Hand-over note after the customer visit

The customer is a start-up that builds sheet-handling robot cells for small press shops. Its first cells go to users soon, and the panels will keep changing. It needs a two-cup vacuum tooling frame: a passive tool for the end of the robot's arm, with cups set by hand. Volume is 60 a year.

**Panels**
- Up to 6 kg on two cups, 50 N at each. Each cup must hold twice that in a straight pull at -0.6 bar.
- The robot swings the panel sideways at up to 1 g. Sheets carry traces of drawing oil.
- First panel: two pick-up spots, each flat over 70 mm. They lie 420 mm apart across the tool, 175 mm along it and 110 mm apart in height, and slope up to 10 degrees in different directions.
- Later panels: 100 to 450 mm across, up to 300 mm along.
- The low spot's height varies by 30 mm. Landing there must not press the sheet with more than 50 N.

**Robot**
- Tool mass: 2.5 kg at most.
- Room, set for the first panel and with hoses: 600 mm long, 550 wide, 400 high.
- The receiver clamps a round shank in a 19 H8 socket, 52 mm of it, with a 2 mm countersink. A 34 x 26 mm recess in front stops the tool turning.
- Two separate vacuum outlets, -0.6 to -0.8 bar, for 8 mm hose. Ejector and vacuum switch stay on the robot.

**Use**
- One pick every ten seconds, two shifts a day.
- A setter changes the tool over with ordinary hexagon keys. Settings must hold without air or power, and after many resets.

**Price and making**
It is a middle-priced tool: cost matters, but a dropped panel costs more. We make it in our own small machine shop, about five a month, with no money for moulds or dies and one fitter to assemble.

## Design

**What the panel and the robot ask**

Each cup carries 50 N down, plus 3 kg × 9.81 = 29.4 N, taken as 30 N, sideways at 1 g. The spots differ in height and slope, so each cup needs its own position and two tilts. I allow the main bar 2 mm of droop at its far end.

**Placing two cups on a changing panel**

1. **One boom, two side arms.** A drilled plate over both spots, 460 x 240 x 6 mm, weighs 1.8 kg before any mount and needs new holes for each panel. A single crossbar would be 455 mm long (√(420² + 175²)) and lie at 23 degrees, but moving one cup's line would move the other's. So one round boom runs forward from the robot, and an arm to each side slides and turns in its own clamp.

2. **Boom: 25 mm solid 6061 bar, 455 mm long.** 416 mm stands out of the coupling. With 100 N at 400 mm it droops 100 × 400³ / (3 × 69,000 × 19,175) = 1.6 mm. A 20 mm bar would droop 3.9 mm. Steel would add about 1.15 kg and break the mass limit.

3. **Arms: the same bar, 250 mm long, bored 19 mm for 190 mm.** A 3 mm wall is left. The bore saves 0.15 kg an arm, and an arm at full reach still bends only about 0.3 mm under 50 N. Fully gripped, each arm puts its cup mount 35 to 260 mm from the boom, so the mounts stand 69 to 519 mm apart.

**Locks that need only a key**

4. **Cross clamp.** Two slit rings at right angles in one milled 6061 body, with axes 31 mm apart. The worst torque on the boom's ring, with the cup tilted 10 degrees outward, is about 23 N m: 50 N at 287 mm, 30 N at 207 mm depth, and the arm's own weight. An M8 screw at 10 N m pulls 10 / (0.2 × 0.008) = 6.2 kN. Friction of 0.15 on both sides of the bar gives 23 N m before the ring's lever is counted. I estimate 55 N m with it, to be tested.

5. **Swivel head.** One M10 screw runs along the arm's axis through a slit head into the arm. It closes the slit on the cup mount's 19 mm pin and presses the head on the arm's shoulder, so one key locks both tilts. At 25 N m it pulls 12.5 kN. The shoulder alone then holds 12,500 × 0.15 × 0.0102 = 19 N m, against 9 N m with the longer mount tilted 10 degrees and swung at 1 g. All eight screws have nylon locking patches, which bear being reset but wear, so a screw that turns in freely must be renewed.

**A high cup and a low, moving one**

6. **Cups.** A 60 mm bellows cup, 62 mm over the lip, fits the 70 mm flats and pulls 140 N at -0.6 bar. A 40 mm cup sealing on 35 mm would pull 58 N, short of the 100 N asked for. Nitrile stands the oil, but this cup can slip on it at 1 g. Before release it must give way to one that also fits the flats and pulls 100 N, and that its maker rates, on oily sheet at -0.6 bar, for twice the side load of 50 sin 10° + 30 cos 10° = 38 N, so 76 N; that may cost more and need other nipples.

7. **A long mount and a short one.** Pin to lip is 159 mm on the low side and 63 mm on the high side, which makes 96 mm of the step. Rolling the front clamp 5 degrees makes up the rest. A second long mount would lose that step and add about 0.26 kg.

8. **Sprung stem.** One bellows fold can't take up 30 mm, so the low cup rides on a rod with 35 mm of stroke. The spring gives 0.8 N/mm. It is 79 mm free, 68 mm with the rod out and 33 mm with it home, so it pushes with 9 to 37 N. A rubber buffer under the top nut carries the lifted load. A cone on the rod ends the stroke in the upper bush.

9. **Air through the rod.** The hose fitting rides on top of the rod, so no seal slides. The rod is hard-anodised 7075 in a bronze lower bush and a brass upper one. A 20 mm brass adapter below it adds drop without a longer rod.

10. **Port block.** The high cup needs no stroke. A solid 6061 block carries the pin, a side port for the hose and a spout for the cup, with two drillings that meet at right angles.

**Into the receiver**

11. **Coupling in one piece of 7075.** Sleeve, neck, flange and shank have no joint between them. With both clamps at the free end, loads and weight bend the shank with about 55 N m. A sideways swing at 1 g brings that to about 66: 66,000 / 668 = 99 MPa, and about 165 MPa in the 2 mm root radius, against a yield of 480. In lasting reversals 7075 bears only about 160, so the root's fatigue has still to be worked out. That radius clears the socket's countersink.

12. **Sleeve.** Two M6 screws pinch the last 39 mm of the boom. A cross slit frees the ear from the solid end and leaves about half a ring to carry the frame. The 37 mm outside gives a 6 mm wall. Swung sideways with both clamps at the free end, that half ring sees 33,000 / 930 = 35 MPa from the swing alone. The slit ends in a 9 mm keyhole, as a square root would crack. Pinching may add 260 MPa there, an estimate to be tested; with the swing that makes 295, and 6061 yields at 276.

**Hoses**

13. Two separate 8 mm lines run from push-in fittings to open ends beside the coupling. The stem's line loops over to a hook-and-loop tie ahead of the front clamp, which leaves slack for the stroke. A second one behind the rear clamp holds both. They are 10 mm wide and open by hand, where plain cable ties would have to be cut off and renewed at every long move.

**Making, at 60 a year**

- Boom and arms: bright bar, gripped as drawn, so only ends and holes are cut.
- Clamps, heads, coupling, stem housing and port block: milled and bored. Slits come after the bores.
- Rod, bushes, nut, adapter and nipples: turned, with hexagons milled, broached or left from hexagon bar.
- Spring: coiled. Buffer: cut from nitrile sheet.
- Bought: cups, fittings, hose, ties, screws and O-rings.
- Made pipe studs: the O-ring sits in the thread relief and is squeezed 20% (a 1.6 mm gap for a 2 mm cord, 1.2 for 1.5), so the joints need no sealing tape.

**Assembly and service**

1. Push the boom into the coupling and pinch it at 6 N m.
2. Slide on the rear clamp from the free end and insert its arm, then the front clamp and its arm from the other side. Put on the heads.
3. Press both bushes into the stem housing. Pass rod and spring up from below; the 19.4 mm spring clears the 20 mm lower bush.
4. Fit the top nut with its buffer, then adapter, nipple and cup, with a 6 mm key down through the nut to hold the rod. The hose fitting goes on last.
5. Build the port block, push both pins into the heads, set the cups on a panel and tighten.
6. Fit and tie the hoses, then leak-test each line.

To change a cup, pull its hub off the barb. To change a mount, loosen one M10 screw.

**Check against the brief**

| Target | Verdict |
|---|---|
| Twice 50 N per cup at -0.6 bar | Met by this cup: 140 N. To be checked for the one that replaces it |
| 1 g sideways | Missed on oily sheet. At -0.6 bar and a 10 degree slope the cups hold if friction is above about 0.4, and oil can bring it down to 0.1. A cup then grips with 0.1 × (140 - 50 cos 10°) = 9.1 N and the slope alone takes 8.7, so moving slower is no safe way out |
| First panel's spots | Met: 422, 174 and 108 mm as set; lips slope 9 and 5 degrees |
| Later panels | Met: 69 to 519 mm across, about 50 to 375 along; closer spots need the front mount pinned from the head's other side |
| 30 mm of give, 50 N at most | Give met: 35 mm. Force not shown: 37 N of spring and about 2 N of weight leave 11 N for bush drag and landing shock, to be measured at the robot's speed; if they take more, the spring must be softer |
| 2.5 kg | Met by estimate: about 2 kg, to be weighed |
| 600 x 550 x 400 mm | Met: 538 x 499 x about 330 with the hose loop |
| Receiver and hoses | Met: 18.95 mm shank, 33.9 x 25.9 mm flange, 8 mm hose |
| Hexagon keys, no power | Met for clamps and heads: 5, 6 and 8 mm keys; the hose ties open by hand. Missed elsewhere: a change of adapter needs a spanner. Will the customer accept a spanner for that? Holding at the worst torque, and after many resets, is to be tested |
| Two shifts | To be tested, at 5,760 picks a day: fatigue at the keyhole, the shank's root and the spring; wear of rod, bushes and cups |
| Middle price | Not costed: parts and shop hours are still to be priced |

The model doesn't have the replacement cup yet: it still shows the 60 mm bellows cup that it must replace.

Weak spots still open:
- The clamps pinch a 3 mm arm wall, which must be checked for dents; if it dents, the bore must be smaller.
- The cup's hold on its barb, about 300 N against 187 N at -0.8 bar, is an estimate and needs a pull test.
- The flange enters the recess either way up, so the setter must look at the cups. It needs a mark for its top, which isn't in the model yet.

design.py (build123d, millimetres) builds the pieces and their assembly, and ends with product, the parts list, where each made piece names the folder of its shop programs. Its other words: bodies: what moves as one, the first standing still; joins: how the copies of a body hold; joints: a tree, each at 0 in the pose drawn; after: joints that move first; holds_by: the pair that keeps a setting, or hand, or load; stops: copies that meet at the end of a range; springs: their two ends; cables: drawn only; order: each copy with the way it comes from, and how far; show: about six seconds of the product at work; stands: false if it is held, hung or bolted down; mounted: what a wall, door or bench holds; comes_out: pulls right out; part_of: the larger machine; in_place: wound, tied or threaded where it sits; carries: the load of its use; yearly: how many are made in a year; spec: the ratings, loads, sizes and flows of such a product; turn: leaves its place by turning; drives: what moves each axis; tools: tool points with their payload; tolerances: datums, sizes and fits that matter, by piece.

FILE: design.py
"""Two-cup vacuum tooling frame: a passive end-of-arm tool whose cups are set by hand on a boom and two side arms."""

from math import acos, cos, degrees, radians, sin, tan

from build123d import *


# Shop standards
LEAD = 0.5  # lead-in chamfer of bores, pins and spigots
BREAK = 0.3  # lead-in chamfer of small bores
PLAY = 0.05  # running clearance, off the shaft
PRESS = 0.08  # interference of the bushes, h8 in H7 seats; it alone holds them against the rod's drag and its stop
SLIT = 2
POINT = 118  # drill point angle

# Threads: major diameter, pitch, tap drill. G1/8 and G1/4 are pipe threads to ISO 228.
M6, M8, M10 = (6, 1, 5), (8, 1.25, 6.8), (10, 1.5, 8.5)
G18, G14 = (9.73, 0.907, 8.8), (13.16, 1.337, 11.8)
CLEAR = {M6: 6.6, M8: 9, M10: 11}  # clearance holes, ISO 273
COUNTERBORE = {M6: 11, M8: 14, M10: 17}
SCREW_HEAD = {M6: (10, 6, 5), M8: (13, 8, 6), M10: (16, 10, 8)}  # ISO 4762: diameter, height, key

# Air joints: an O-ring lies in the stud's thread relief, and the stud's pilot carries it past the lead-in into the port's gland
STUD_L = {G18: 14, G14: 12}  # the rod's own, and ISO 1179-2
RELIEF_D = {G18: 8.2, G14: 11.2}
RELIEF_L = {G18: 2, G14: 2.7}
GLAND_D = {G18: 10.6, G14: 14.4}
GLAND_ANGLE, GLAND_LEAD = 20, {G18: 1.3, G14: 1.6}  # after ISO 3601-2: mouths of 11.5 and 15.6 take fitted rings of 11.2 and 15.2
GLAND_L = {thread: GLAND_LEAD[thread] + RELIEF_L[thread] for thread in GLAND_D}
PILOT_D = {thread: d - 0.2 for thread, d in GLAND_D.items()}
O_RING = {G18: (8, 1.5), G14: (11, 2)}  # bore, cord
PORT_TAP = {G18: 8.5, G14: 14.5}  # depth of full thread
AIR_D = 6
KEY_AF, KEY_PILOT = 6.05, 6.1  # a socket for a 6 mm hexagon key, ISO 2936, broached in an air way

# Boom and arms: bright bar 25 h9, gripped as drawn in bores of 25 E8
BAR_D = 25
BAR_BORE = 25.05
BAR_CHAMFER = 0.8
BOOM_L = 455
END_TAP, END_DRILL = 22, 27  # M10 in the bar's end
ARM_L = 250
SPIGOT_D, SPIGOT_L = 16, 10  # centres the swivel head
ARM_BORE, ARM_BORE_L = 19, 190  # lightening bore

# Cross clamp
CLAMP_OFFSET = 31  # boom axis to arm axis
CLAMP_W = 25
RING_D = 34
LUG_W, LUG_H, LUG_R = 20, 29, 4
CLAMP_BLEND = 6.5
PINCH_Z = 21  # bore axis to pinch screw
PINCH_SEAT = 8.5  # slit to the screw's spot face
PINCH_L = 20  # its tip stands just proud of the lug

# Swivel head, for 19 mm cup mount pins
HEAD_L = 38
PIN_D = 19
PIN_X, PIN_DROP = 22, 19  # pin axis from the arm's shoulder and below its axis
BARREL_R = HEAD_L - PIN_X
CHEEK_DROP, COVE_R = 13, 5.5
HEAD_SEAT = 27.5  # arm's shoulder to the screw's seat
HEAD_SCREW_L = 35
SOCKET_L = SPIGOT_L + 0.5
PIN_L = BAR_D

# Coupling: sleeve, neck, flange and shank are one piece. The robot's receiver clamps the shank in a 19 H8 socket with a 2 mm countersink,
# and a 34 x 26 recess clocks the flange
SLEEVE_D, SLEEVE_L = 37, 47  # its wall at the cross slit carries the frame when the robot swings it sideways
SLEEVE_GRIP = 39  # boom's length in the sleeve
EAR_X, EAR_W, EAR_R, EAR_BLEND = 24, 22, 4, 8.5
EAR_SCREW_X, EAR_SCREW_Y, EAR_SEAT, EAR_SCREW_L = 17.5, (9, 28), 9, 20
SAW_D, SAW_X = 63, -12  # the long slit runs out with the saw's curve, whose edge reaches SAW_X
KEYHOLE_D, KEYHOLE_X = 9, -7  # the cross slit ends in a drilled hole, which keeps its root from cracking
KEYHOLE_Y = SLEEVE_GRIP - KEYHOLE_D / 2  # flush with the bore's floor
NECK_D, NECK_L = 25, 14
FLANGE_W, FLANGE_H, FLANGE_L, FLANGE_R = 34, 26, 9, 2
FLANGE_PLAY, FLANGE_LEAD = 0.1, 1  # in the receiver's recess
FLANGE_Y = SLEEVE_L + NECK_L + FLANGE_L  # its rear face, from the sleeve's mouth
SHANK_D, SHANK_L, SHANK_NOSE = 19, 52, 3
SHANK_ROOT = 2

# Sprung stem; heights along its axis from the pin
HOUSING_D, HOUSING_TOP, HOUSING_END = 28, 68, -40
BOSS_W, BOSS_H, BOSS_BLEND = 30, 25, 2
CHAMBER_D = 22
LOW_BUSH_D, LOW_BUSH_L = 23, 22
TOP_BUSH_L = 18
RECESS_D, RECESS_L = 20, 4  # in the upper bush; centres the spring's end
RECESS_Z = HOUSING_TOP - TOP_BUSH_L + RECESS_L  # its floor
COLLAR_D, COLLAR_H, COLLAR_R = 27, 5, 1.5  # the upper bush's flange
ROD_D, ROD_END = 20, -100
ROD_PLAY = 0.12  # hard anodising takes up 0.025 of it, and pressing the bushes in up to 0.04
STROKE = 35
SEAT_Z = -14  # the spring's seat on the rod
STEP_D, STEM_D = 16, 14  # the rod inside the spring and in the upper bush
STEP_ANGLE = 30  # the cone between them leads the coils on, and ends the stroke in a like cone of the upper bush
STEP_Z = RECESS_Z - STROKE
ROD_BORE_L = 116
ROD_TOP = HOUSING_TOP + COLLAR_H
ROD_KEY_L = 8  # the key's socket in the top stud, which holds the rod while nut and adapter are turned
BUFFER_D, BUFFER_H, BUFFER_BORE = 24, 6, 12.8
NUT_AF, NUT_CORNERS, NUT_H = 17, 19, 16
CROWN_D, CROWN_H = 15, 3  # the nut's round top
NUT_NECK_D = 13.5  # carries the buffer and seats on the rod's shoulder
SPRING_WIRE, SPRING_D, SPRING_COILS, SPRING_FREE = 1.5, 19.4, 11, 79  # 0.8 N/mm: 9 N out, 37 N home; passes the lower bush
SPRING_L = RECESS_Z - SEAT_Z
ADAPTER_D, ADAPTER_RIM, ADAPTER_R = 24, 3, 1
ADAPTER_AF, ADAPTER_CORNERS, ADAPTER_L = 19, 21, 20
ADAPTER_DRILL = 16.5
STEM_OFFSET = (BAR_D + BOSS_W) / 2

# Port block; heights from the pin
BLOCK_W, BLOCK_T, BLOCK_TOP, BLOCK_END = 25, 22, 14, -11
SPOUT_D, SPOUT_END, SPOUT_BLEND = 21, -24, 2
PORT_Z = 2
SPOUT_DRILL, PORT_DRILL = 29, 13
BLOCK_OFFSET = (BAR_D + BLOCK_T) / 2

# Cup nipples; heights down from the stud's shoulder
NIPPLE_H = 10
HEX_AF, HEX_H, HEX_BASE_D = 22, 7.5, 28
CONE_TOP_D, CONE_D, CONE_RIM = 26, 33, 2
CONE_BORE, CONE_BORE_L = 7.5, 19  # leads to its hexagon socket
GROOVE_D, GROOVE_L = 16, 5  # takes the cup's hub
BARB_D, BARB_L, BARB_LEAD = 24, 5.5, 4.5  # holds about 300 N, where a cup pulls 187 at -0.8 bar; the hub is buttoned on wet, one side first
BARB_END = -NIPPLE_H - GROOVE_L - BARB_L

# Bellows cup; diameters, and depths from its top face
CUP_D, CUP_H, CUP_WALL = 62, 29, 2
HUB_D, HUB_H, HUB_EYE = 37, 12.5, 7
HUB_BORE, HUB_LIP = 15, 5.6  # stretched 7% and squeezed 11% in the nipple's groove
FOLD_D, FOLD_Z = 46, -14
WAIST_D, WAIST_Z = 36, -20
RIM_D, RIM_W, RIM_Z = 57, 2, -23.5
RIBS, RIB_W = 12, 1.5
TREADS, TREAD_W, TREAD_H = 24, 1.2, 0.6

# Hoses, push-in fittings and ties
HOSE_D = 8
FITTING_AF, FITTING_FOOT, FITTING_HEX = 14, 2.5, 8
FITTING_D, FITTING_L = 13, 12
FITTING_STUD, FITTING_RELIEF = 6, 1.2
FITTING_RING = (10, 1)  # the fitting's own O-ring, which seals on the flat face of a plain G1/8 port
FITTING_GROOVE_W, FITTING_GROOVE_L = 1.3, 0.75  # in its foot; squeezes the ring by 25%
RELEASE_D, RELEASE_H, RELEASE_GAP, RELEASE_NECK = 13, 1.8, 1.2, 10
HOSE_STOP = 1  # the hose ends so far above the fitting's shoulder
TIE_W, TIE_T = 10, 0.8  # thin hook-and-loop strip, opened by hand
TIE_ROOM = HOSE_D / 2 + 1.4  # half the loop's height over a hose, which crosses it at a slant
TIE_REACH = BAR_D / 2 + HOSE_D / 2 + 0.4  # boom axis to a tied hose

# The setting
BOOM_Z = 228
COUPLING_ROLL = 15
FRONT_Y, FRONT_ROLL, FRONT_REACH, FRONT_TILT, STEM_SWING = 190, 5, 188, 4, 3
REAR_Y, REAR_REACH, REAR_TILT, BLOCK_SWING = 340, 218, 5, 1
# Ties: place on the boom, the angles from +x between which hoses lie
FRONT_TIE_Y, FRONT_TIE_SPAN = 127, (72, 104)
REAR_TIE_Y, REAR_TIE_SPAN = 370, (20, 64)

UP = (Align.CENTER, Align.CENTER, Align.MIN)
DOWN = (Align.CENTER, Align.CENTER, Align.MAX)


def point_l(d):
    """Length of a twist drill's point."""
    return d / 2 / tan(radians(POINT / 2))


def step_l(d):
    """Length of the stop cone, from the rod's step down to that diameter."""
    return (STEP_D - d) / 2 / tan(radians(STEP_ANGLE))


def gland_mouth(thread):
    return GLAND_D[thread] + 2 * GLAND_LEAD[thread] * tan(radians(GLAND_ANGLE))


def revolved(*outline):
    """A solid of revolution about Z from (radius, z) corners; a third number rounds its corner."""
    with BuildPart() as solid:
        with BuildSketch(Plane.XZ) as section:
            Polygon(*[corner[:2] for corner in outline], align=None)
            for r, z, radius in (corner for corner in outline if len(corner) == 3):
                fillet(section.vertices().sort_by_distance((r, z, 0))[0], radius)
        revolve(axis=Axis.Z)
    return solid.part


# Hole and stud features: the face lies at z = 0 and the metal below it.
def seat(d, depth, lead=LEAD):
    """A flat-bottomed bore with a lead-in."""
    return revolved((0, 0), (d / 2 + lead, 0), (d / 2, -lead), (d / 2, -depth), (0, -depth))


def drilled(d, depth):
    return revolved((0, 0), (d / 2, 0), (d / 2, -depth), (0, -depth - point_l(d)))


def tapped(thread, length, depth):
    r, core = thread[0] / 2, thread[2]
    return revolved((0, 0), (r + BREAK, 0), (r, -BREAK), (r, -length), (core / 2, -length), (core / 2, -depth), (0, -depth - point_l(core)))


def gland(thread):
    """The bore that an O-ring seals in, behind its lead-in."""
    r, depth = GLAND_D[thread] / 2, GLAND_L[thread]
    return revolved((0, 0), (gland_mouth(thread) / 2, 0), (r, -GLAND_LEAD[thread]), (r, -depth), (0, -depth))


def port(thread, length, depth):
    """A pipe thread behind an O-ring gland."""
    with BuildPart() as hole:
        add(tapped(thread, length, depth))
        add(gland(thread))
    return hole.part


def male_thread(thread, start, length):
    """A pipe thread from start to length, above its relief."""
    r, relief = thread[0] / 2, RELIEF_D[thread] / 2
    return revolved((0, 0), (relief, 0), (relief, start), (r, start), (r, length - r + relief), (relief, length), (0, length))


def stud(thread):
    """A male pipe thread, with a pilot at its shoulder and the relief that holds its O-ring between them."""
    with BuildPart() as end:
        add(male_thread(thread, GLAND_L[thread], STUD_L[thread]))
        Cylinder(PILOT_D[thread] / 2, GLAND_LEAD[thread], align=UP)
    return end.part


def hex_blank(af, corners=None):
    """The radius that a hexagon is milled from or turned down to, and the depth of the 30 degree chamfer on its corners."""
    corner = corners / 2 if corners else af / 2 / cos(radians(30)) + 0.2
    return corner, (corner - af / 2 + BREAK) * tan(radians(30))


def hex_outline(af):
    with BuildSketch() as outline:
        RegularPolygon(af / 2, 6, major_radius=False)
    return outline.sketch


def hexagon(af, height, ends=1, corners=None):
    """A hexagon standing on z = 0, chamfered on top or at both ends; corners is the diameter that its edges are turned down to."""
    corner, drop = hex_blank(af, corners)
    foot = [(af / 2 - BREAK, 0), (corner, drop)] if ends == 2 else [(corner, 0)]
    with BuildPart() as prism:
        with BuildSketch():
            add(hex_outline(af))
        extrude(amount=height)
        add(revolved((0, 0), *foot, (corner, height - drop), (af / 2 - BREAK, height), (0, height)), mode=Mode.INTERSECT)
    return prism.part


def facing(origin, normal):
    return Locations(Plane(origin, x_dir=(0, 1, 0) if normal[0] else (1, 0, 0), z_dir=normal))


def rims(part, d, axis):
    """The circular edges of that diameter round an axis."""
    return part.edges().filter_by(GeomType.CIRCLE).filter_by(lambda e: abs(2 * e.radius - d) < 1e-3 and abs(e.normal().dot(axis.direction)) > 0.99)


def make_boom():
    with BuildPart() as boom:
        Cylinder(BAR_D / 2, BOOM_L, align=DOWN)
        chamfer(rims(boom, BAR_D, Axis.Z), BAR_CHAMFER)
        add(tapped(M10, END_TAP, END_DRILL), mode=Mode.SUBTRACT)
    return boom.part


def make_arm():
    with BuildPart() as arm:
        Cylinder(BAR_D / 2, ARM_L, align=DOWN)
        chamfer(rims(arm, BAR_D, Axis.Z), BAR_CHAMFER)
        Cylinder((SPIGOT_D - PLAY) / 2, SPIGOT_L, align=UP)
        chamfer(arm.edges().sort_by(Axis.Z)[-1], LEAD)
        with Locations((0, 0, SPIGOT_L)):
            add(tapped(M10, END_TAP, END_DRILL), mode=Mode.SUBTRACT)
        with facing((0, 0, -ARM_L), (0, 0, -1)):
            add([drilled(ARM_BORE, ARM_BORE_L), seat(ARM_BORE, 2 * LEAD)], mode=Mode.SUBTRACT)
    return arm.part


def clamp_outline():
    """The cross clamp seen along a bore: that bore's ring and lugs above, the other ring's flanks below."""
    with BuildSketch() as outline:
        Circle(RING_D / 2)
        Rectangle(LUG_W, LUG_H, align=(Align.CENTER, Align.MIN))
        Rectangle(CLAMP_W, CLAMP_OFFSET + LUG_H, align=(Align.CENTER, Align.MAX))
        fillet(outline.vertices().group_by(Axis.Y)[0], LUG_R)
        fillet([v for v in outline.vertices() if abs(v.Y) < RING_D / 2 and abs(v.Y) > 1], CLAMP_BLEND)
    return outline.sketch


# Each half of the cross clamp: x along its pinch screw, y toward its lugs, z along its bore
CLAMP_HALVES = (Plane.XZ, Plane((0, 0, -CLAMP_OFFSET), x_dir=(0, 1, 0), z_dir=(-1, 0, 0)))


def make_cross_clamp():
    with BuildPart() as clamp:
        for half, mode in zip(CLAMP_HALVES, (Mode.ADD, Mode.INTERSECT)):
            with BuildSketch(half):
                add(clamp_outline())
            extrude(amount=RING_D, both=True, mode=mode)
        for half in CLAMP_HALVES:
            with Locations(half):
                for side in (1, -1):
                    with facing((0, 0, side * CLAMP_W / 2), (0, 0, side)):
                        add(seat(BAR_BORE, CLAMP_W), mode=Mode.SUBTRACT)
                with facing((-PINCH_SEAT, PINCH_Z, 0), (-1, 0, 0)):
                    Cylinder(COUNTERBORE[M8] / 2, RING_D / 2, align=UP, mode=Mode.SUBTRACT)
                    Cylinder(CLEAR[M8] / 2, PINCH_SEAT, align=DOWN, mode=Mode.SUBTRACT)
                    Cylinder(M8[0] / 2, RING_D, align=DOWN, mode=Mode.SUBTRACT)
                Box(SLIT, LUG_H, CLAMP_W, align=(Align.CENTER, Align.MIN, Align.CENTER), mode=Mode.SUBTRACT)
    return clamp.part


def head_outline():
    """The swivel head seen along its pin."""
    with BuildSketch() as outline:
        with Locations((0, BAR_D / 2)):
            Rectangle(HEAD_L, BAR_D / 2 + PIN_DROP, align=(Align.MIN, Align.MAX))
        with Locations((PIN_X - BARREL_R, -CHEEK_DROP)):
            RectangleRounded(BAR_D, BAR_D, COVE_R, align=(Align.MAX, Align.MAX), mode=Mode.SUBTRACT)
        with Locations((PIN_X, -PIN_DROP)):
            Circle(BARREL_R)
    return outline.sketch


def make_swivel_head():
    with BuildPart() as head:
        with BuildSketch(Plane.XZ):
            add(head_outline())
        extrude(amount=BAR_D / 2, both=True)
        with BuildSketch(Plane.YZ):
            Circle(BAR_D / 2)
            Rectangle(BAR_D, PIN_DROP + BARREL_R + 1, align=(Align.CENTER, Align.MAX))
        extrude(amount=HEAD_L, mode=Mode.INTERSECT)
        for side in (1, -1):
            with facing((PIN_X, side * BAR_D / 2, -PIN_DROP), (0, side, 0)):
                add(seat(PIN_D, BAR_D), mode=Mode.SUBTRACT)
        with facing((0, 0, 0), (-1, 0, 0)):
            add(seat(SPIGOT_D, SOCKET_L), mode=Mode.SUBTRACT)
            Cylinder(CLEAR[M10] / 2, HEAD_L, align=DOWN, mode=Mode.SUBTRACT)
        with facing((HEAD_L, 0, 0), (1, 0, 0)):
            add(seat(COUNTERBORE[M10], HEAD_L - HEAD_SEAT), mode=Mode.SUBTRACT)
        with Locations((PIN_X, 0, -PIN_DROP)):
            Box(SLIT, BAR_D + 2, PIN_DROP + BAR_D, align=UP, mode=Mode.SUBTRACT)
    return head.part


def sleeve_outline():
    """The coupling's sleeve and its ear, seen along the boom."""
    with BuildSketch() as outline:
        Circle(SLEEVE_D / 2)
        Rectangle(EAR_X, EAR_W, align=(Align.MAX, Align.CENTER))
        fillet(outline.vertices().group_by(Axis.X)[0], EAR_R)
        fillet([v for v in outline.vertices() if -SLEEVE_D / 2 < v.X < 0], EAR_BLEND)
    return outline.sketch


def flange_outline():
    with BuildSketch() as outline:
        RectangleRounded(FLANGE_W - FLANGE_PLAY, FLANGE_H - FLANGE_PLAY, FLANGE_R)
    return outline.sketch


def make_coupling():
    with BuildPart() as coupling:
        with BuildSketch(Plane.XZ):
            add(sleeve_outline())
        extrude(amount=-SLEEVE_L)
        with BuildSketch(Plane.XZ.offset(-SLEEVE_L)):
            Circle(NECK_D / 2)
        extrude(amount=-NECK_L)
        with BuildSketch(Plane.XZ.offset(-SLEEVE_L - NECK_L)):
            add(flange_outline())
        extrude(amount=-FLANGE_L)
        chamfer(coupling.faces().sort_by(Axis.Y)[-1].edges(), FLANGE_LEAD)
        with BuildSketch(Plane.XZ.offset(-FLANGE_Y)):
            Circle((SHANK_D - PLAY) / 2)
        extrude(amount=-SHANK_L)
        fillet(rims(coupling, SHANK_D - PLAY, Axis.Y).sort_by(Axis.Y)[0], SHANK_ROOT)
        fillet(rims(coupling, SHANK_D - PLAY, Axis.Y).sort_by(Axis.Y)[-1], SHANK_NOSE)
        with Locations(Plane.XZ):
            add(seat(BAR_BORE, SLEEVE_GRIP), mode=Mode.SUBTRACT)
        with Locations(*[(-EAR_SCREW_X, y, EAR_SEAT) for y in EAR_SCREW_Y]):
            Cylinder(COUNTERBORE[M6] / 2, SLEEVE_D / 2, align=UP, mode=Mode.SUBTRACT)
            Cylinder(CLEAR[M6] / 2, EAR_SEAT, align=DOWN, mode=Mode.SUBTRACT)
            Cylinder(M6[0] / 2, SLEEVE_D, align=DOWN, mode=Mode.SUBTRACT)
        with BuildSketch():
            with Locations((SAW_X - SAW_D / 2, 0)):
                SlotCenterPoint((0, 0), (0, SLEEVE_GRIP - SLIT / 2), SAW_D)
        extrude(amount=SLIT / 2, both=True, mode=Mode.SUBTRACT)
        with Locations((KEYHOLE_X, SLEEVE_GRIP, 0)):
            Box(EAR_X, SLIT, SLEEVE_D + 2, align=(Align.MAX, Align.MAX, Align.CENTER), mode=Mode.SUBTRACT)
        with Locations((KEYHOLE_X, KEYHOLE_Y, 0)):
            Cylinder(KEYHOLE_D / 2, SLEEVE_D + 2, mode=Mode.SUBTRACT)
    return coupling.part


def swivel_pin():
    with BuildPart() as pin:
        Cylinder((PIN_D - PLAY) / 2, PIN_L, align=UP)
        chamfer(pin.edges().sort_by(Axis.Z)[-1], LEAD)
    return pin.part


def make_stem_housing():
    r, boss = HOUSING_D / 2, BOSS_H / 2
    with BuildPart() as housing:
        with Locations((0, 0, HOUSING_END)):
            Box(BOSS_W, BOSS_W, HOUSING_TOP - HOUSING_END, align=UP)
        add(revolved(
            (0, HOUSING_END), (r - LEAD, HOUSING_END), (r, HOUSING_END + LEAD), (r, -boss, BOSS_BLEND), (BOSS_W, -boss),
            (BOSS_W, boss), (r, boss, BOSS_BLEND), (r, HOUSING_TOP - LEAD), (r - LEAD, HOUSING_TOP), (0, HOUSING_TOP)), mode=Mode.INTERSECT)
        with facing((0, BOSS_W / 2, 0), (0, 1, 0)):
            add(swivel_pin())
        with Locations((0, 0, HOUSING_TOP)):
            add(seat(CHAMBER_D, HOUSING_TOP - HOUSING_END), mode=Mode.SUBTRACT)
        with facing((0, 0, HOUSING_END), (0, 0, -1)):
            add(seat(LOW_BUSH_D, LOW_BUSH_L), mode=Mode.SUBTRACT)
    return housing.part


def make_upper_bush():
    with BuildPart() as bush:
        Cylinder(COLLAR_D / 2, COLLAR_H, align=UP)
        fillet(bush.edges().sort_by(Axis.Z)[-1], COLLAR_R)
        Cylinder((CHAMBER_D + PRESS) / 2, TOP_BUSH_L, align=DOWN)
        chamfer(bush.edges().sort_by(Axis.Z)[0], BREAK)
        Hole(STEM_D / 2)
        chamfer(rims(bush, STEM_D, Axis.Z).sort_by(Axis.Z)[-1], BREAK)
        with facing((0, 0, -TOP_BUSH_L), (0, 0, -1)):
            add(seat(RECESS_D, RECESS_L, BREAK), mode=Mode.SUBTRACT)
        with Locations((0, 0, RECESS_L - TOP_BUSH_L)):
            Cone(STEP_D / 2, STEM_D / 2, step_l(STEM_D), align=UP, mode=Mode.SUBTRACT)
    return bush.part


def make_lower_bush():
    with BuildPart() as bush:
        Cylinder((LOW_BUSH_D + PRESS) / 2, LOW_BUSH_L, align=UP)
        Hole(ROD_D / 2)
        chamfer(bush.edges().filter_by(GeomType.CIRCLE), BREAK)
    return bush.part


def make_stem_rod():
    with BuildPart() as rod:
        with Locations((0, 0, ROD_END)):
            for d, top in ((ROD_D - ROD_PLAY, SEAT_Z), (STEP_D, STEP_Z), (STEM_D - ROD_PLAY, ROD_TOP)):
                Cylinder(d / 2, top - ROD_END, align=UP)
        chamfer([*rims(rod, ROD_D - ROD_PLAY, Axis.Z), rod.edges().sort_by(Axis.Z)[-1]], BREAK)
        with Locations((0, 0, STEP_Z)):
            Cone(STEP_D / 2, (STEM_D - ROD_PLAY) / 2, step_l(STEM_D - ROD_PLAY), align=UP)
        with Locations((0, 0, ROD_TOP)):
            add(stud(G18))
        with facing((0, 0, ROD_END), (0, 0, -1)):
            add(port(G14, PORT_TAP[G14], ROD_BORE_L), mode=Mode.SUBTRACT)
        Hole(KEY_PILOT / 2)
        with BuildSketch(Plane.XY.offset(ROD_TOP + STUD_L[G18])):
            add(hex_outline(KEY_AF))
        extrude(amount=-ROD_KEY_L, mode=Mode.SUBTRACT)
    return rod.part


def make_spring():
    with BuildPart() as spring:
        Cylinder(SPRING_D / 2, SPRING_L, align=UP)
        Hole(SPRING_D / 2 - SPRING_WIRE)
    return spring.part


def make_buffer():
    with BuildPart() as buffer:
        Cylinder(BUFFER_D / 2, BUFFER_H, align=UP)
        Hole(BUFFER_BORE / 2)
    return buffer.part


def make_top_nut():
    with BuildPart() as nut:
        add(hexagon(NUT_AF, NUT_H - CROWN_H, ends=2, corners=NUT_CORNERS))
        Cylinder(CROWN_D / 2, NUT_H, align=UP)
        chamfer(nut.edges().sort_by(Axis.Z)[-1], BREAK)
        Cylinder(NUT_NECK_D / 2, BUFFER_H, align=DOWN)
        chamfer(nut.edges().sort_by(Axis.Z)[0], BREAK)
        Hole(G18[0] / 2)
        chamfer(rims(nut, G18[0], Axis.Z).sort_by(Axis.Z)[-1], BREAK)
        with facing((0, 0, -BUFFER_H), (0, 0, -1)):
            add(gland(G18), mode=Mode.SUBTRACT)
    return nut.part


def make_cup_adapter():
    with BuildPart() as adapter:
        Cylinder(ADAPTER_D / 2, ADAPTER_RIM, align=DOWN)
        fillet(rims(adapter, ADAPTER_D, Axis.Z), ADAPTER_R)
        add(stud(G14))
        with facing((0, 0, -ADAPTER_RIM), (0, 0, -1)):
            add(hexagon(ADAPTER_AF, ADAPTER_L - ADAPTER_RIM, corners=ADAPTER_CORNERS))
        with facing((0, 0, -ADAPTER_L), (0, 0, -1)):
            add(port(G14, PORT_TAP[G14], ADAPTER_DRILL), mode=Mode.SUBTRACT)
        Hole(AIR_D / 2)
    return adapter.part


def make_port_block():
    r = SPOUT_D / 2
    with BuildPart() as block:
        with Locations((0, 0, SPOUT_END)):
            Box(BLOCK_W, BLOCK_T, BLOCK_TOP - SPOUT_END, align=UP)
        add(revolved(
            (0, SPOUT_END), (r - LEAD, SPOUT_END), (r, SPOUT_END + LEAD), (r, BLOCK_END, SPOUT_BLEND), (BLOCK_W, BLOCK_END),
            (BLOCK_W, BLOCK_TOP), (0, BLOCK_TOP)), mode=Mode.INTERSECT)
        with facing((0, BLOCK_T / 2, 0), (0, 1, 0)):
            add(swivel_pin())
        with facing((0, 0, SPOUT_END), (0, 0, -1)):
            add(port(G14, PORT_TAP[G14], ADAPTER_DRILL), mode=Mode.SUBTRACT)
            add(drilled(AIR_D, SPOUT_DRILL), mode=Mode.SUBTRACT)
        with facing((-BLOCK_W / 2, 0, PORT_Z), (-1, 0, 0)):
            add(tapped(G18, PORT_TAP[G18], PORT_DRILL), mode=Mode.SUBTRACT)
    return block.part


def barb():
    """The groove and barb that a cup's hub is stretched over, below z = 0."""
    end = -GROOVE_L - BARB_L
    return revolved((0, 0), (GROOVE_D / 2, 0), (GROOVE_D / 2, -GROOVE_L), (BARB_D / 2, -GROOVE_L), (BARB_D / 2, end + BARB_LEAD), (BARB_D / 2 - BARB_LEAD, end), (0, end))


def make_hex_nipple():
    with BuildPart() as nipple:
        with Locations((0, 0, -HEX_H)):
            add(hexagon(HEX_AF, HEX_H))
            Cylinder(HEX_BASE_D / 2, NIPPLE_H - HEX_H, align=DOWN)
        add(stud(G14))
        with Locations((0, 0, -NIPPLE_H)):
            add(barb())
        Hole(AIR_D / 2)
    return nipple.part


def make_cone_nipple():
    with BuildPart() as nipple:
        add(revolved((0, 0), (CONE_TOP_D / 2, 0), (CONE_D / 2, CONE_RIM - NIPPLE_H), (CONE_D / 2, -NIPPLE_H), (0, -NIPPLE_H)))
        add(stud(G14))
        with Locations((0, 0, -NIPPLE_H)):
            add(barb())
        with BuildSketch():
            add(hex_outline(KEY_AF))
            Circle(KEY_PILOT / 2)
        extrude(amount=CONE_D, both=True, mode=Mode.SUBTRACT)
        with facing((0, 0, BARB_END), (0, 0, -1)):
            add(drilled(CONE_BORE, CONE_BORE_L), mode=Mode.SUBTRACT)
    return nipple.part


def make_cup():
    hub, fold, waist, lip, rim = HUB_D / 2, FOLD_D / 2, WAIST_D / 2, CUP_D / 2, RIM_D / 2
    throat, pocket, slope = waist - CUP_WALL, -GROOVE_L - BARB_L, BARB_LEAD - 1
    with BuildPart() as cup:
        with BuildSketch(Plane.XZ) as section:
            Polygon(
                (HUB_BORE / 2, 0), (hub, 0), (hub, FOLD_Z + 6), (fold, FOLD_Z + 2), (fold, FOLD_Z - 1), (waist, WAIST_Z + 1), (waist, WAIST_Z - 1),
                (rim - RIM_W, RIM_Z - 1.5), (rim - RIM_W, RIM_Z), (rim, RIM_Z), (rim, RIM_Z - 2.5), (lip, 1 - CUP_H), (lip, -CUP_H), (lip - 1.5, -CUP_H),
                (throat, WAIST_Z - 3), (throat, WAIST_Z + 2), (fold - CUP_WALL, FOLD_Z + 0.5), (hub - CUP_WALL, pocket), (BARB_D / 2, -HUB_H),
                (HUB_EYE / 2, -HUB_H), (HUB_EYE / 2, pocket), (BARB_D / 2 - slope, pocket), (BARB_D / 2, pocket + slope), (BARB_D / 2, -HUB_LIP), (HUB_BORE / 2, -HUB_LIP),
                align=None)
            fillet([v for v in section.vertices() if abs(v.X - fold) < 0.01], 2)
            fillet([v for v in section.vertices() if abs(v.X - hub) < 0.01 or abs(v.X - throat) < 0.01], 1.5)
        revolve(axis=Axis.Z)
        with BuildSketch(Plane.XZ):
            Polygon((waist - 1, WAIST_Z + 1), (rim - 1, RIM_Z - 0.2), (rim - 1, RIM_Z - 2.5), (waist - 1, WAIST_Z - 1.5), align=None)
        rib = extrude(amount=RIB_W / 2, both=True, mode=Mode.PRIVATE)
        with PolarLocations(0, RIBS):
            add(rib)
        with BuildSketch(Plane.XZ):
            Polygon((throat + 1, WAIST_Z - 3), (throat + 1, WAIST_Z - 3.5 - TREAD_H), (rim - RIM_W, 1.4 - CUP_H - TREAD_H), (rim - RIM_W, 2 - CUP_H), align=None)
        tread = extrude(amount=TREAD_W / 2, both=True, mode=Mode.PRIVATE)
        with PolarLocations(0, TREADS):
            add(tread)
    return cup.part


def make_fitting():
    with BuildPart() as fitting:
        Cylinder(FITTING_D / 2, FITTING_L, align=UP)
        chamfer(fitting.edges().sort_by(Axis.Z)[-1], LEAD)
        Cylinder(FITTING_AF / 2, FITTING_FOOT, align=UP)
        with Locations((0, 0, FITTING_FOOT)):
            add(hexagon(FITTING_AF, FITTING_HEX, ends=2))
        with facing((0, 0, 0), (0, 0, -1)):
            add(male_thread(G18, FITTING_RELIEF, FITTING_STUD))
        with BuildSketch():
            Circle(FITTING_RING[0] / 2 + FITTING_GROOVE_W)
            Circle(FITTING_RING[0] / 2, mode=Mode.SUBTRACT)
        extrude(amount=FITTING_GROOVE_L, mode=Mode.SUBTRACT)
        Hole(AIR_D / 2)
        with Locations((0, 0, FITTING_L)):
            Hole(HOSE_D / 2 + PLAY, FITTING_L - HOSE_STOP)
            Hole(RELEASE_NECK / 2, FITTING_L - FITTING_HEX)
    return fitting.part


def make_release_collar():
    with BuildPart() as collar:
        with Locations((0, 0, FITTING_HEX)):
            Cylinder(RELEASE_NECK / 2, FITTING_L - FITTING_HEX + RELEASE_GAP, align=UP)
        with Locations((0, 0, FITTING_L + RELEASE_GAP)):
            Cylinder(RELEASE_D / 2, RELEASE_H, align=UP)
        fillet(collar.edges().sort_by(Axis.Z)[-1], LEAD)
        Hole(HOSE_D / 2 + PLAY)
    return collar.part


def polar(r, angle):
    return r * cos(radians(angle)), r * sin(radians(angle))


def tie_loop(span, grown):
    """The outline round the boom and the hoses that lie on it between two angles."""
    boom, hose = BAR_D / 2 + grown, TIE_ROOM + grown
    first, last = span
    lean = degrees(acos((boom - hose) / TIE_REACH))
    corners = [(0, 0), polar(boom, first - lean)]
    for angle, normals in ((first, (first - lean, sum(span) / 2)), (last, (sum(span) / 2, last + lean))):
        x, y = polar(TIE_REACH, angle)
        corners += [(x + u, y + v) for u, v in (polar(hose, normal) for normal in normals)]
    with BuildSketch() as loop:
        Circle(boom)
        Polygon(*corners, polar(boom, last + lean), align=None)
        with Locations(*[polar(TIE_REACH, angle) for angle in span]):
            Circle(hose)
    return loop.sketch


def make_tie(span):
    """A hook-and-loop tie, which laps over itself below the boom."""
    with BuildPart() as tie:
        with BuildSketch(Plane.XZ):
            add(tie_loop(span, 2 * TIE_T))
        extrude(amount=TIE_W / 2, both=True)
        with Locations((0, 0, -BAR_D / 4)):
            Box(4 * BAR_D, 2 * TIE_W, 2 * BAR_D, align=DOWN, mode=Mode.INTERSECT)
        with BuildSketch(Plane.XZ):
            add(tie_loop(span, TIE_T))
        extrude(amount=TIE_W / 2, both=True)
        with BuildSketch(Plane.XZ):
            add(tie_loop(span, 0))
        extrude(amount=TIE_W, both=True, mode=Mode.SUBTRACT)
    return tie.part


def make_o_ring(bore, cord):
    with BuildPart() as ring:
        Torus((bore + cord) / 2, cord / 2)
    return ring.part


def make_screw(thread, length):
    head_d, head_h, key = SCREW_HEAD[thread]
    with BuildPart() as screw:
        Cylinder(head_d / 2, head_h, align=UP)
        chamfer(screw.edges().sort_by(Axis.Z)[-1], head_h / 10)
        Cylinder(thread[0] / 2, length, align=DOWN)
        chamfer(screw.edges().sort_by(Axis.Z)[0], 0.6)
        with BuildSketch(Plane.XY.offset(head_h)):
            RegularPolygon(key / 2, 6, major_radius=False)
        extrude(amount=-0.55 * head_h, mode=Mode.SUBTRACT)
    return screw.part

# Where the links stand. A cross clamp has the boom along y; an arm's end and its head have x outward; a cup mount has its pin along y.
boom_at = Pos(0, 0, BOOM_Z)
coupling_at = boom_at * Pos(0, BOOM_L - SLEEVE_GRIP, 0) * Rot(0, -COUPLING_ROLL, 0)
front_clamp_at = boom_at * Pos(0, FRONT_Y, 0) * Rot(0, -FRONT_ROLL, 0)
rear_clamp_at = boom_at * Pos(0, REAR_Y, 0)
front_head_at = front_clamp_at * Pos(-FRONT_REACH, 0, -CLAMP_OFFSET) * Rot(-FRONT_TILT, 0, 0) * Rot(0, 0, 180)
rear_head_at = rear_clamp_at * Pos(REAR_REACH, 0, -CLAMP_OFFSET) * Rot(REAR_TILT, 0, 0)
stem_at = front_head_at * Pos(PIN_X, STEM_OFFSET, -PIN_DROP) * Rot(0, 0, 180) * Rot(0, -STEM_SWING, 0)
block_at = rear_head_at * Pos(PIN_X, -BLOCK_OFFSET, -PIN_DROP) * Rot(0, BLOCK_SWING, 0)
adapter_at = stem_at * Pos(0, 0, ROD_END)
hex_nipple_at = adapter_at * Pos(0, 0, -ADAPTER_L)
cone_nipple_at = block_at * Pos(0, 0, SPOUT_END)
rod_top_at = stem_at * Pos(0, 0, ROD_TOP)
nut_at = rod_top_at * Pos(0, 0, BUFFER_H)
fittings_at = (nut_at * Pos(0, 0, NUT_H), block_at * Pos(-BLOCK_W / 2, 0, PORT_Z) * Rot(0, -90, 0))
cups_at = [nipple * Pos(0, 0, -NIPPLE_H) for nipple in (hex_nipple_at, cone_nipple_at)]
clamps_at, heads_at = (front_clamp_at, rear_clamp_at), (front_head_at, rear_head_at)
ALONG_X, AGAINST_X, AGAINST_Y = Rot(0, 90, 0), Rot(0, -90, 0), Rot(90, 0, 0)

if __name__ == "__main__":
    arm, cross_clamp, swivel_head, cup = make_arm(), make_cross_clamp(), make_swivel_head(), make_cup()
    fitting, release_collar, fitting_ring, large_ring = make_fitting(), make_release_collar(), make_o_ring(*FITTING_RING), make_o_ring(*O_RING[G14])
    pinch_screw, head_screw, ear_screw = make_screw(M8, PINCH_L), make_screw(M10, HEAD_SCREW_L), make_screw(M6, EAR_SCREW_L)
    assembly = Compound(children=[
        boom_at * AGAINST_Y * make_boom(),  # Boom-1
        coupling_at * make_coupling(),  # Coupling-1
        *[coupling_at * Pos(-EAR_SCREW_X, y, EAR_SEAT) * ear_screw for y in EAR_SCREW_Y],  # Coupling screw
        *[place * cross_clamp for place in clamps_at],  # Cross clamp
        *[place * half.location * Pos(-PINCH_SEAT, PINCH_Z, 0) * AGAINST_X * pinch_screw for place in clamps_at for half in CLAMP_HALVES],  # Pinch screw
        *[place * ALONG_X * arm for place in heads_at],  # Arm
        *[place * swivel_head for place in heads_at],  # Swivel head
        *[place * Pos(HEAD_SEAT, 0, 0) * ALONG_X * head_screw for place in heads_at],  # Head screw
        stem_at * make_stem_housing(),  # Stem housing-1
        stem_at * Pos(0, 0, HOUSING_TOP) * make_upper_bush(),  # Upper bush-1
        stem_at * Pos(0, 0, HOUSING_END) * make_lower_bush(),  # Lower bush-1
        stem_at * Pos(0, 0, SEAT_Z) * make_spring(),  # Spring-1
        stem_at * make_stem_rod(),  # Stem rod-1
        rod_top_at * make_buffer(),  # Buffer-1
        nut_at * make_top_nut(),  # Top nut-1
        adapter_at * make_cup_adapter(),  # Cup adapter-1
        hex_nipple_at * make_hex_nipple(),  # Hex nipple-1
        block_at * make_port_block(),  # Port block-1
        cone_nipple_at * make_cone_nipple(),  # Cone nipple-1
        *[place * cup for place in cups_at],  # Suction cup
        *[place * fitting for place in fittings_at],  # Hose fitting
        *[place * release_collar for place in fittings_at],  # Release collar
        *[place * Pos(0, 0, FITTING_GROOVE_L / 2) * fitting_ring for place in fittings_at],  # Fitting O-ring
        rod_top_at * Pos(0, 0, GLAND_LEAD[G18] + RELIEF_L[G18] / 2) * make_o_ring(*O_RING[G18]),  # Small O-ring-1
        *[place * Pos(0, 0, GLAND_LEAD[G14] + RELIEF_L[G14] / 2) * large_ring for place in (adapter_at, hex_nipple_at, cone_nipple_at)],  # Large O-ring
        boom_at * Pos(0, FRONT_TIE_Y, 0) * make_tie(FRONT_TIE_SPAN),  # Front tie-1
        boom_at * Pos(0, REAR_TIE_Y, 0) * make_tie(REAR_TIE_SPAN),  # Rear tie-1
    ])


def at(place, x=0, y=0, z=0):
    return [round(v, 4) for v in (place * Pos(x, y, z)).position]


def way(place, x=0, y=0, z=0):
    return [round(v, 6) for v in (place * Pos(x, y, z)).position - place.position]


def made(folder, material, finish, *threads):
    return {"folder": folder, "material": material, "finish": finish, **({"threads": list(threads)} if threads else {})}


def threaded(size, male, start, end):
    return {"male": male, "d": size[0], "pitch": size[1], "from": list(start), "to": list(end)}


def stud_thread(size, z):
    return threaded(size, True, (0, 0, z + STUD_L[size]), (0, 0, z + GLAND_L[size]))


def port_thread(size, z):
    return threaded(size, False, (0, 0, z + GLAND_L[size]), (0, 0, z + PORT_TAP[size]))


def put(copies, place, x=0, y=0, z=0, travel=30):
    return {"put": copies if isinstance(copies, list) else [copies], "from": way(place, x, y, z), "travel": travel}


def hose_end(body, fitting):
    """A hose lies against the fitting's stop and leaves it straight."""
    return [[body, at(fitting, z=z), way(fitting, z=1)] for z in (HOSE_STOP, FITTING_L + RELEASE_GAP + RELEASE_H + 1)]


def hose_way(points):
    return [[body, at(boom_at, *point)] for body, *point in points]


def tied(y, angle):
    x, z = polar(TIE_REACH, angle)
    return x, y, z


# The hoses' ways, from the boom's free end: the body that carries each point along, and x, y, z
FRONT_HOSE = [
    ("rod", -214, 160, 76), ("front arm", -189, 136, 89), ("front arm", -143, 99, 97), ("front arm", -87, 83, 77), ("front clamp", -38, 98, 38),
    ("front tie", *tied(FRONT_TIE_Y - 2, sum(FRONT_TIE_SPAN) / 2)), ("front clamp", 15, 151, 15), ("front clamp", 25, 190, 13), ("front clamp", 31, 240, 10),
    ("rear clamp", 30, 290, 10), ("rear clamp", 22, 336, 13), ("rear tie", *tied(REAR_TIE_Y, 56)), ("boom", -25, 420, 33), ("boom", -64, 447, 37), ("boom", -103, 461, 35)]
REAR_HOSE = [
    ("block", 190, 314, -53), ("rear arm", 143, 284, -70), ("rear arm", 95, 268, -73), ("rear clamp", 52, 277, -45), ("rear clamp", 29, 315, -13), ("rear clamp", 25, 337, -3),
    ("rear clamp", 21, 355, 3), ("rear tie", *tied(REAR_TIE_Y, 24)), ("boom", 18, 412, 15), ("boom", 20, 450, 16), ("boom", 28, 484, 14), ("boom", 48, 514, 8), ("boom", 72, 528, 2)]

ALUMINIUM, HARD_ALUMINIUM = "aluminium 6061-T6", "aluminium 7075-T6"
PATCH = "with nylon thread lock patch"  # DIN 267-28, which bears being loosened and set again
HOSE_FINISH = "#4a9fd8 plastic"
CUP = "bellows suction cup 60 mm, NBR 55 Shore A, 140 N at -0.6 bar"
FITTING = "push-in fitting G1/8 for 8 mm hose, brass, -1 to 10 bar"
TIE = {"bought": "thin hook-and-loop cable tie 10 x 150", "material": "PA6", "finish": "#2b2b2e plastic", "flexible": True, "grams": 1}
CLAMP_GAP = REAR_Y - FRONT_Y - RING_D
FRONT_TIE_RANGE = [-FRONT_TIE_Y - TIE_W, FRONT_Y - FRONT_TIE_Y - (CLAMP_W + TIE_W) / 2]
REAR_TIE_RANGE = [REAR_Y - REAR_TIE_Y + (CLAMP_W + TIE_W) / 2, BOOM_L - SLEEVE_GRIP - REAR_TIE_Y - TIE_W / 2]
ALL_ROUND = [-180, 180]  # clamps and arms have no stop, and turn on as far as the hoses let them
STEM_RANGE, BLOCK_RANGE = [-80, 253], [-117, 72]  # until a cup meets its arm, or the nipple the head
# Setting the cups for another panel: clamps, arms, then heads
NEW_SETTING = [
    {"front clamp.slide": -40, "front clamp.turn": -6, "rear clamp.slide": -20, "rear clamp.turn": 12},
    {"front arm.slide": -40, "front arm.turn": 10, "rear arm.slide": -40, "rear arm.turn": -10},
    {"front tilt": 10, "stem pin.turn": 15, "rear tilt": -15, "block pin.turn": 20},
]

product = {
    "name": "Two-cup vacuum tooling frame",
    "yearly": 60,
    "part_of": "sheet handling robot",
    "stands": False,
    "mounted": ["Coupling-1"],  # by its shank
    "drives": [],  # a passive tool: every axis is set by hand or sprung, and the robot that carries it has the motors
    "pieces": {
        "Boom": made("boom", ALUMINIUM, "aluminium"),
        "Coupling": made("coupling", HARD_ALUMINIUM, "black anodised"),  # half a ring carries the boom at the cross slit
        "Cross clamp": made("cross_clamp", ALUMINIUM, "aluminium"),
        "Arm": made("arm", ALUMINIUM, "aluminium"),
        "Swivel head": made("swivel_head", ALUMINIUM, "aluminium"),
        "Stem housing": made("stem_housing", ALUMINIUM, "aluminium"),
        "Upper bush": made("upper_bush", "brass C360", "brass"),
        "Lower bush": made("lower_bush", "phosphor bronze", "bronze"),
        "Spring": made("spring", "spring steel", "steel"),
        "Stem rod": made("stem_rod", HARD_ALUMINIUM, "#a9abad anodised aluminium", stud_thread(G18, ROD_TOP), port_thread(G14, ROD_END)),
        "Buffer": made("buffer", "rubber NBR", "black rubber"),
        "Top nut": made("top_nut", "brass C360", "brass", threaded(G18, False, (0, 0, GLAND_L[G18] - BUFFER_H), (0, 0, NUT_H))),
        "Cup adapter": made("cup_adapter", "brass C360", "brass", stud_thread(G14, 0), port_thread(G14, -ADAPTER_L)),
        "Hex nipple": made("hex_nipple", ALUMINIUM, "aluminium", stud_thread(G14, 0)),
        "Cone nipple": made("cone_nipple", ALUMINIUM, "aluminium", stud_thread(G14, 0)),
        "Port block": made("port_block", ALUMINIUM, "aluminium", port_thread(G14, SPOUT_END),
                           threaded(G18, False, (-BLOCK_W / 2, 0, PORT_Z), (PORT_TAP[G18] - BLOCK_W / 2, 0, PORT_Z))),
        "Pinch screw": {"bought": f"ISO4762 M8x{PINCH_L} {PATCH}", "finish": "blackened steel"},
        "Coupling screw": {"bought": f"ISO4762 M6x{EAR_SCREW_L} {PATCH}", "finish": "blackened steel"},
        "Head screw": {"bought": f"ISO4762 M10x{HEAD_SCREW_L} {PATCH}", "finish": "blackened steel"},
        "Suction cup": {"bought": CUP, "material": "rubber NBR", "finish": "#1a2478 rubber", "grams": 20},
        "Hose fitting": {"bought": FITTING, "material": "brass C360", "finish": "brass", "grams": 13, "threads": [threaded(G18, True, (0, 0, -FITTING_STUD), (0, 0, -FITTING_RELIEF))]},
        "Release collar": {"bought": FITTING, "material": "acetal (POM)", "finish": "light grey plastic", "grams": 0.5},
        "Fitting O-ring": {"bought": "ORING {}x{}".format(*FITTING_RING), "material": "rubber NBR"},
        "Small O-ring": {"bought": "ORING {}x{}".format(*O_RING[G18]), "material": "rubber NBR"},
        "Large O-ring": {"bought": "ORING {}x{}".format(*O_RING[G14]), "material": "rubber NBR"},
        "Front tie": TIE,
        "Rear tie": TIE,
    },
    "tolerances": {"Stem housing": {"features": [{"at": [LOW_BUSH_D / 2, 0, HOUSING_END + LOW_BUSH_L / 2], "size": "H7"}]}},  # the lower bush's bored seat
    "bodies": {
        "boom": ["Boom-1"],
        "front clamp": ["Cross clamp-1", "Pinch screw-1", "Pinch screw-2"],
        "front arm": ["Arm-1", "Head screw-1"],
        "front head": ["Swivel head-1"],
        "stem": ["Stem housing-1", "Upper bush-1", "Lower bush-1", "Spring-1"],
        "rod": ["Stem rod-1", "Buffer-1", "Top nut-1", "Cup adapter-1", "Hex nipple-1", "Suction cup-1", "Hose fitting-1", "Release collar-1",
                "Fitting O-ring-1", "Small O-ring-1", "Large O-ring-1", "Large O-ring-2"],
        "rear clamp": ["Cross clamp-2", "Pinch screw-3", "Pinch screw-4"],
        "rear arm": ["Arm-2", "Head screw-2"],
        "rear head": ["Swivel head-2"],
        "block": ["Port block-1", "Cone nipple-1", "Suction cup-2", "Hose fitting-2", "Release collar-2", "Fitting O-ring-2", "Large O-ring-3"],
        "front tie": ["Front tie-1"],
        "rear tie": ["Rear tie-1"],
    },
    "joins": [
        ["Coupling-1", "Boom-1", "clamp"],
        ["Upper bush-1", "Stem housing-1", "press"],
        ["Lower bush-1", "Stem housing-1", "press"],
        ["Buffer-1", "Top nut-1", "press"],
        ["Suction cup-1", "Hex nipple-1", "snap"],
        ["Suction cup-2", "Cone nipple-1", "snap"],
    ],
    "joints": [
        {"name": "front clamp", "type": "turn-slide", "on": "boom", "moves": "front clamp", "at": at(front_clamp_at), "axis": [0, 1, 0],
         "range": {"slide": [-FRONT_Y - CLAMP_W / 2, CLAMP_GAP], "turn": ALL_ROUND}, "after": {"front tie": FRONT_TIE_RANGE[0]}, "comes_out": True, "holds_by": ["Cross clamp-1", "Boom-1"]},
        {"name": "front arm", "type": "turn-slide", "on": "front clamp", "moves": "front arm", "at": at(front_clamp_at, z=-CLAMP_OFFSET), "axis": way(front_head_at, x=1),
         "range": {"slide": [CLAMP_W / 2 - FRONT_REACH, ARM_L - FRONT_REACH + CLAMP_W / 2], "turn": ALL_ROUND}, "comes_out": True, "holds_by": ["Cross clamp-1", "Arm-1"]},
        {"name": "front tilt", "type": "hinge", "on": "front arm", "moves": "front head", "at": at(front_head_at), "axis": way(front_head_at, x=1), "holds_by": ["Swivel head-1", "Arm-1"]},
        {"name": "stem pin", "type": "turn-slide", "on": "front head", "moves": "stem", "at": at(front_head_at, PIN_X, 0, -PIN_DROP), "axis": way(stem_at, y=1),
         "range": {"slide": [-PIN_L, 0], "turn": STEM_RANGE}, "comes_out": True, "holds_by": ["Swivel head-1", "Stem housing-1"]},
        # The rod is also free to turn about its axis, as far as its hose lets it
        {"name": "stroke", "type": "slide", "on": "stem", "moves": "rod", "at": at(stem_at), "axis": way(stem_at, z=1), "range": [0, STROKE]},
        {"name": "rear clamp", "type": "turn-slide", "on": "boom", "moves": "rear clamp", "at": at(rear_clamp_at), "axis": [0, 1, 0],
         "range": {"slide": [-CLAMP_GAP, REAR_TIE_RANGE[1] - REAR_TIE_RANGE[0]], "turn": ALL_ROUND}, "after": {"rear tie": REAR_TIE_RANGE[1]}, "holds_by": ["Cross clamp-2", "Boom-1"]},
        {"name": "rear arm", "type": "turn-slide", "on": "rear clamp", "moves": "rear arm", "at": at(rear_clamp_at, z=-CLAMP_OFFSET), "axis": way(rear_head_at, x=1),
         "range": {"slide": [CLAMP_W / 2 - REAR_REACH, ARM_L - REAR_REACH + CLAMP_W / 2], "turn": ALL_ROUND}, "comes_out": True, "holds_by": ["Cross clamp-2", "Arm-2"]},
        {"name": "rear tilt", "type": "hinge", "on": "rear arm", "moves": "rear head", "at": at(rear_head_at), "axis": way(rear_head_at, x=1), "holds_by": ["Swivel head-2", "Arm-2"]},
        {"name": "block pin", "type": "turn-slide", "on": "rear head", "moves": "block", "at": at(rear_head_at, PIN_X, 0, -PIN_DROP), "axis": way(block_at, y=1),
         "range": {"slide": [-PIN_L, 0], "turn": BLOCK_RANGE}, "comes_out": True, "holds_by": ["Swivel head-2", "Port block-1"]},
        # A tie is pushed along a short way; for more it is opened by hand and closed again
        {"name": "front tie", "type": "slide", "on": "boom", "moves": "front tie", "at": at(boom_at, y=FRONT_TIE_Y), "axis": [0, 1, 0], "range": FRONT_TIE_RANGE, "comes_out": True, "holds_by": ["Front tie-1", "Boom-1"]},
        {"name": "rear tie", "type": "slide", "on": "boom", "moves": "rear tie", "at": at(boom_at, y=REAR_TIE_Y), "axis": [0, 1, 0], "range": REAR_TIE_RANGE, "holds_by": ["Rear tie-1", "Boom-1"]},
    ],
    "stops": [
        {"joint": "stroke", "at": 0, "between": ["Buffer-1", "Upper bush-1"]},
        {"joint": "stroke", "at": STROKE, "between": ["Stem rod-1", "Upper bush-1"]},
    ],
    "springs": [{"copy": "Spring-1", "from": ["stem", at(stem_at, z=SEAT_Z + SPRING_L)], "to": ["rod", at(stem_at, z=SEAT_Z)]}],
    # The frame has no electrics. Its supply is vacuum, -0.6 to -0.8 bar, from the robot's ejector, which also holds the switch and the blow-off valve.
    # Line 1: 8 x 5 polyurethane hose, push-in fitting, top nut, hollow rod, adapter, nipple, front cup.
    # Line 2: 8 x 5 polyurethane hose, push-in fitting, port block, nipple, rear cup. Both end open, for the robot's push-in ports.
    "cables": [
        {"d": HOSE_D, "finish": HOSE_FINISH, "through": [*hose_end("rod", fittings_at[0]), *hose_way(FRONT_HOSE)]},
        {"d": HOSE_D, "finish": HOSE_FINISH, "through": [*hose_end("block", fittings_at[1]), *hose_way(REAR_HOSE)]},
    ],
    # A 6 mm key, put down through the top nut before the hose fitting goes on, holds the rod: top nut 5 N m, adapter 8. O-rings go in greased.
    "order": [
        {"put": ["Coupling-1"]},
        put("Boom-1", boom_at, y=-1, travel=SLEEVE_GRIP + 5),
        put(["Coupling screw-1", "Coupling screw-2"], coupling_at, z=1),
        put("Cross clamp-2", boom_at, y=-1, travel=REAR_Y + CLAMP_W),
        put("Pinch screw-3", rear_clamp_at, x=-1),
        put("Arm-2", rear_head_at, x=1, travel=ARM_L - REAR_REACH + CLAMP_W),
        put("Pinch screw-4", rear_clamp_at, y=-1),
        put("Cross clamp-1", boom_at, y=-1, travel=FRONT_Y + CLAMP_W),
        put("Pinch screw-1", front_clamp_at, x=-1),
        put("Arm-1", front_head_at, x=1, travel=ARM_L - FRONT_REACH + CLAMP_W),
        put("Pinch screw-2", front_clamp_at, y=-1),
        put("Swivel head-1", front_head_at, x=1),
        put("Swivel head-2", rear_head_at, x=1),
        {"group": "stem", "steps": [
            {"put": ["Stem housing-1"]},
            put("Upper bush-1", stem_at, z=1),
            put("Lower bush-1", stem_at, z=-1),
            {"group": "sprung rod", "steps": [{"put": ["Stem rod-1"]}, put("Spring-1", stem_at, z=1, travel=ROD_TOP + STUD_L[G18] - SEAT_Z + 10)]},
            put("@sprung rod", stem_at, z=-1, travel=ROD_TOP + STUD_L[G18] - HOUSING_END + 10),
            put("Small O-ring-1", stem_at, z=1),
            {"group": "stem nut", "steps": [{"put": ["Top nut-1"]}, put("Buffer-1", stem_at, z=-1)]},
            put("@stem nut", stem_at, z=1),
            {"group": "stem cup", "steps": [
                {"put": ["Hex nipple-1"]}, put("Large O-ring-2", stem_at, z=1), put("Cup adapter-1", stem_at, z=1),
                put("Large O-ring-1", stem_at, z=1), put("Suction cup-1", stem_at, z=-1)]},
            put("@stem cup", stem_at, z=-1),
            {"group": "stem fitting", "steps": [{"put": ["Hose fitting-1", "Release collar-1"]}, put("Fitting O-ring-1", stem_at, z=-1)]},
            put("@stem fitting", stem_at, z=1)]},
        put("@stem", stem_at, y=-1, travel=PIN_L + 10),
        put("Head screw-1", front_head_at, x=1, travel=HEAD_L + 20),
        {"group": "block", "steps": [
            {"put": ["Port block-1"]},
            {"group": "block fitting", "steps": [{"put": ["Hose fitting-2", "Release collar-2"]}, put("Fitting O-ring-2", block_at, x=1)]},
            put("@block fitting", block_at, x=-1),
            {"group": "block cup", "steps": [{"put": ["Cone nipple-1"]}, put("Large O-ring-3", block_at, z=1), put("Suction cup-2", block_at, z=-1)]},
            put("@block cup", block_at, z=-1)]},
        put("@block", block_at, y=-1, travel=PIN_L + 10),
        put("Head screw-2", rear_head_at, x=1, travel=HEAD_L + 20),
        {"put": ["Front tie-1", "Rear tie-1"], "in_place": "tied"},  # after the hoses are pushed into their fittings
    ],
    "show": [
        {"move": NEW_SETTING[0], "seconds": 1.1},
        {"move": NEW_SETTING[1], "seconds": 1.1},
        {"move": NEW_SETTING[2], "seconds": 1.1},
        {"move": {"stroke": STROKE}, "seconds": 0.7},
        {"move": {"stroke": 0}, "seconds": 0.7},
        {"move": {axis: 0 for step in NEW_SETTING for axis in step}, "seconds": 1.5},
    ],
    "tools": [{"on": f"Suction cup-{k + 1}", "at": at(place, z=-CUP_H), "payload_kg": 3} for k, place in enumerate(cups_at)],
    "carries": [{"on": ["Suction cup-1", "Suction cup-2"], "newtons": 100}],
    "spec": {
        "grams": 2000,
        "loads": [{"on": "Suction cup-1", "newtons": 50, "way": [0, 0, -1]}, {"on": "Suction cup-2", "newtons": 50, "way": [0, 0, -1]}],
        "flows": [{"of": "air", "bar": -0.8, "in": at(cup_at, z=-HUB_H + 1), "out": at(fitting_at, z=FITTING_HEX), "bore": 5} for cup_at, fitting_at in zip(cups_at, fittings_at)],
    },
}
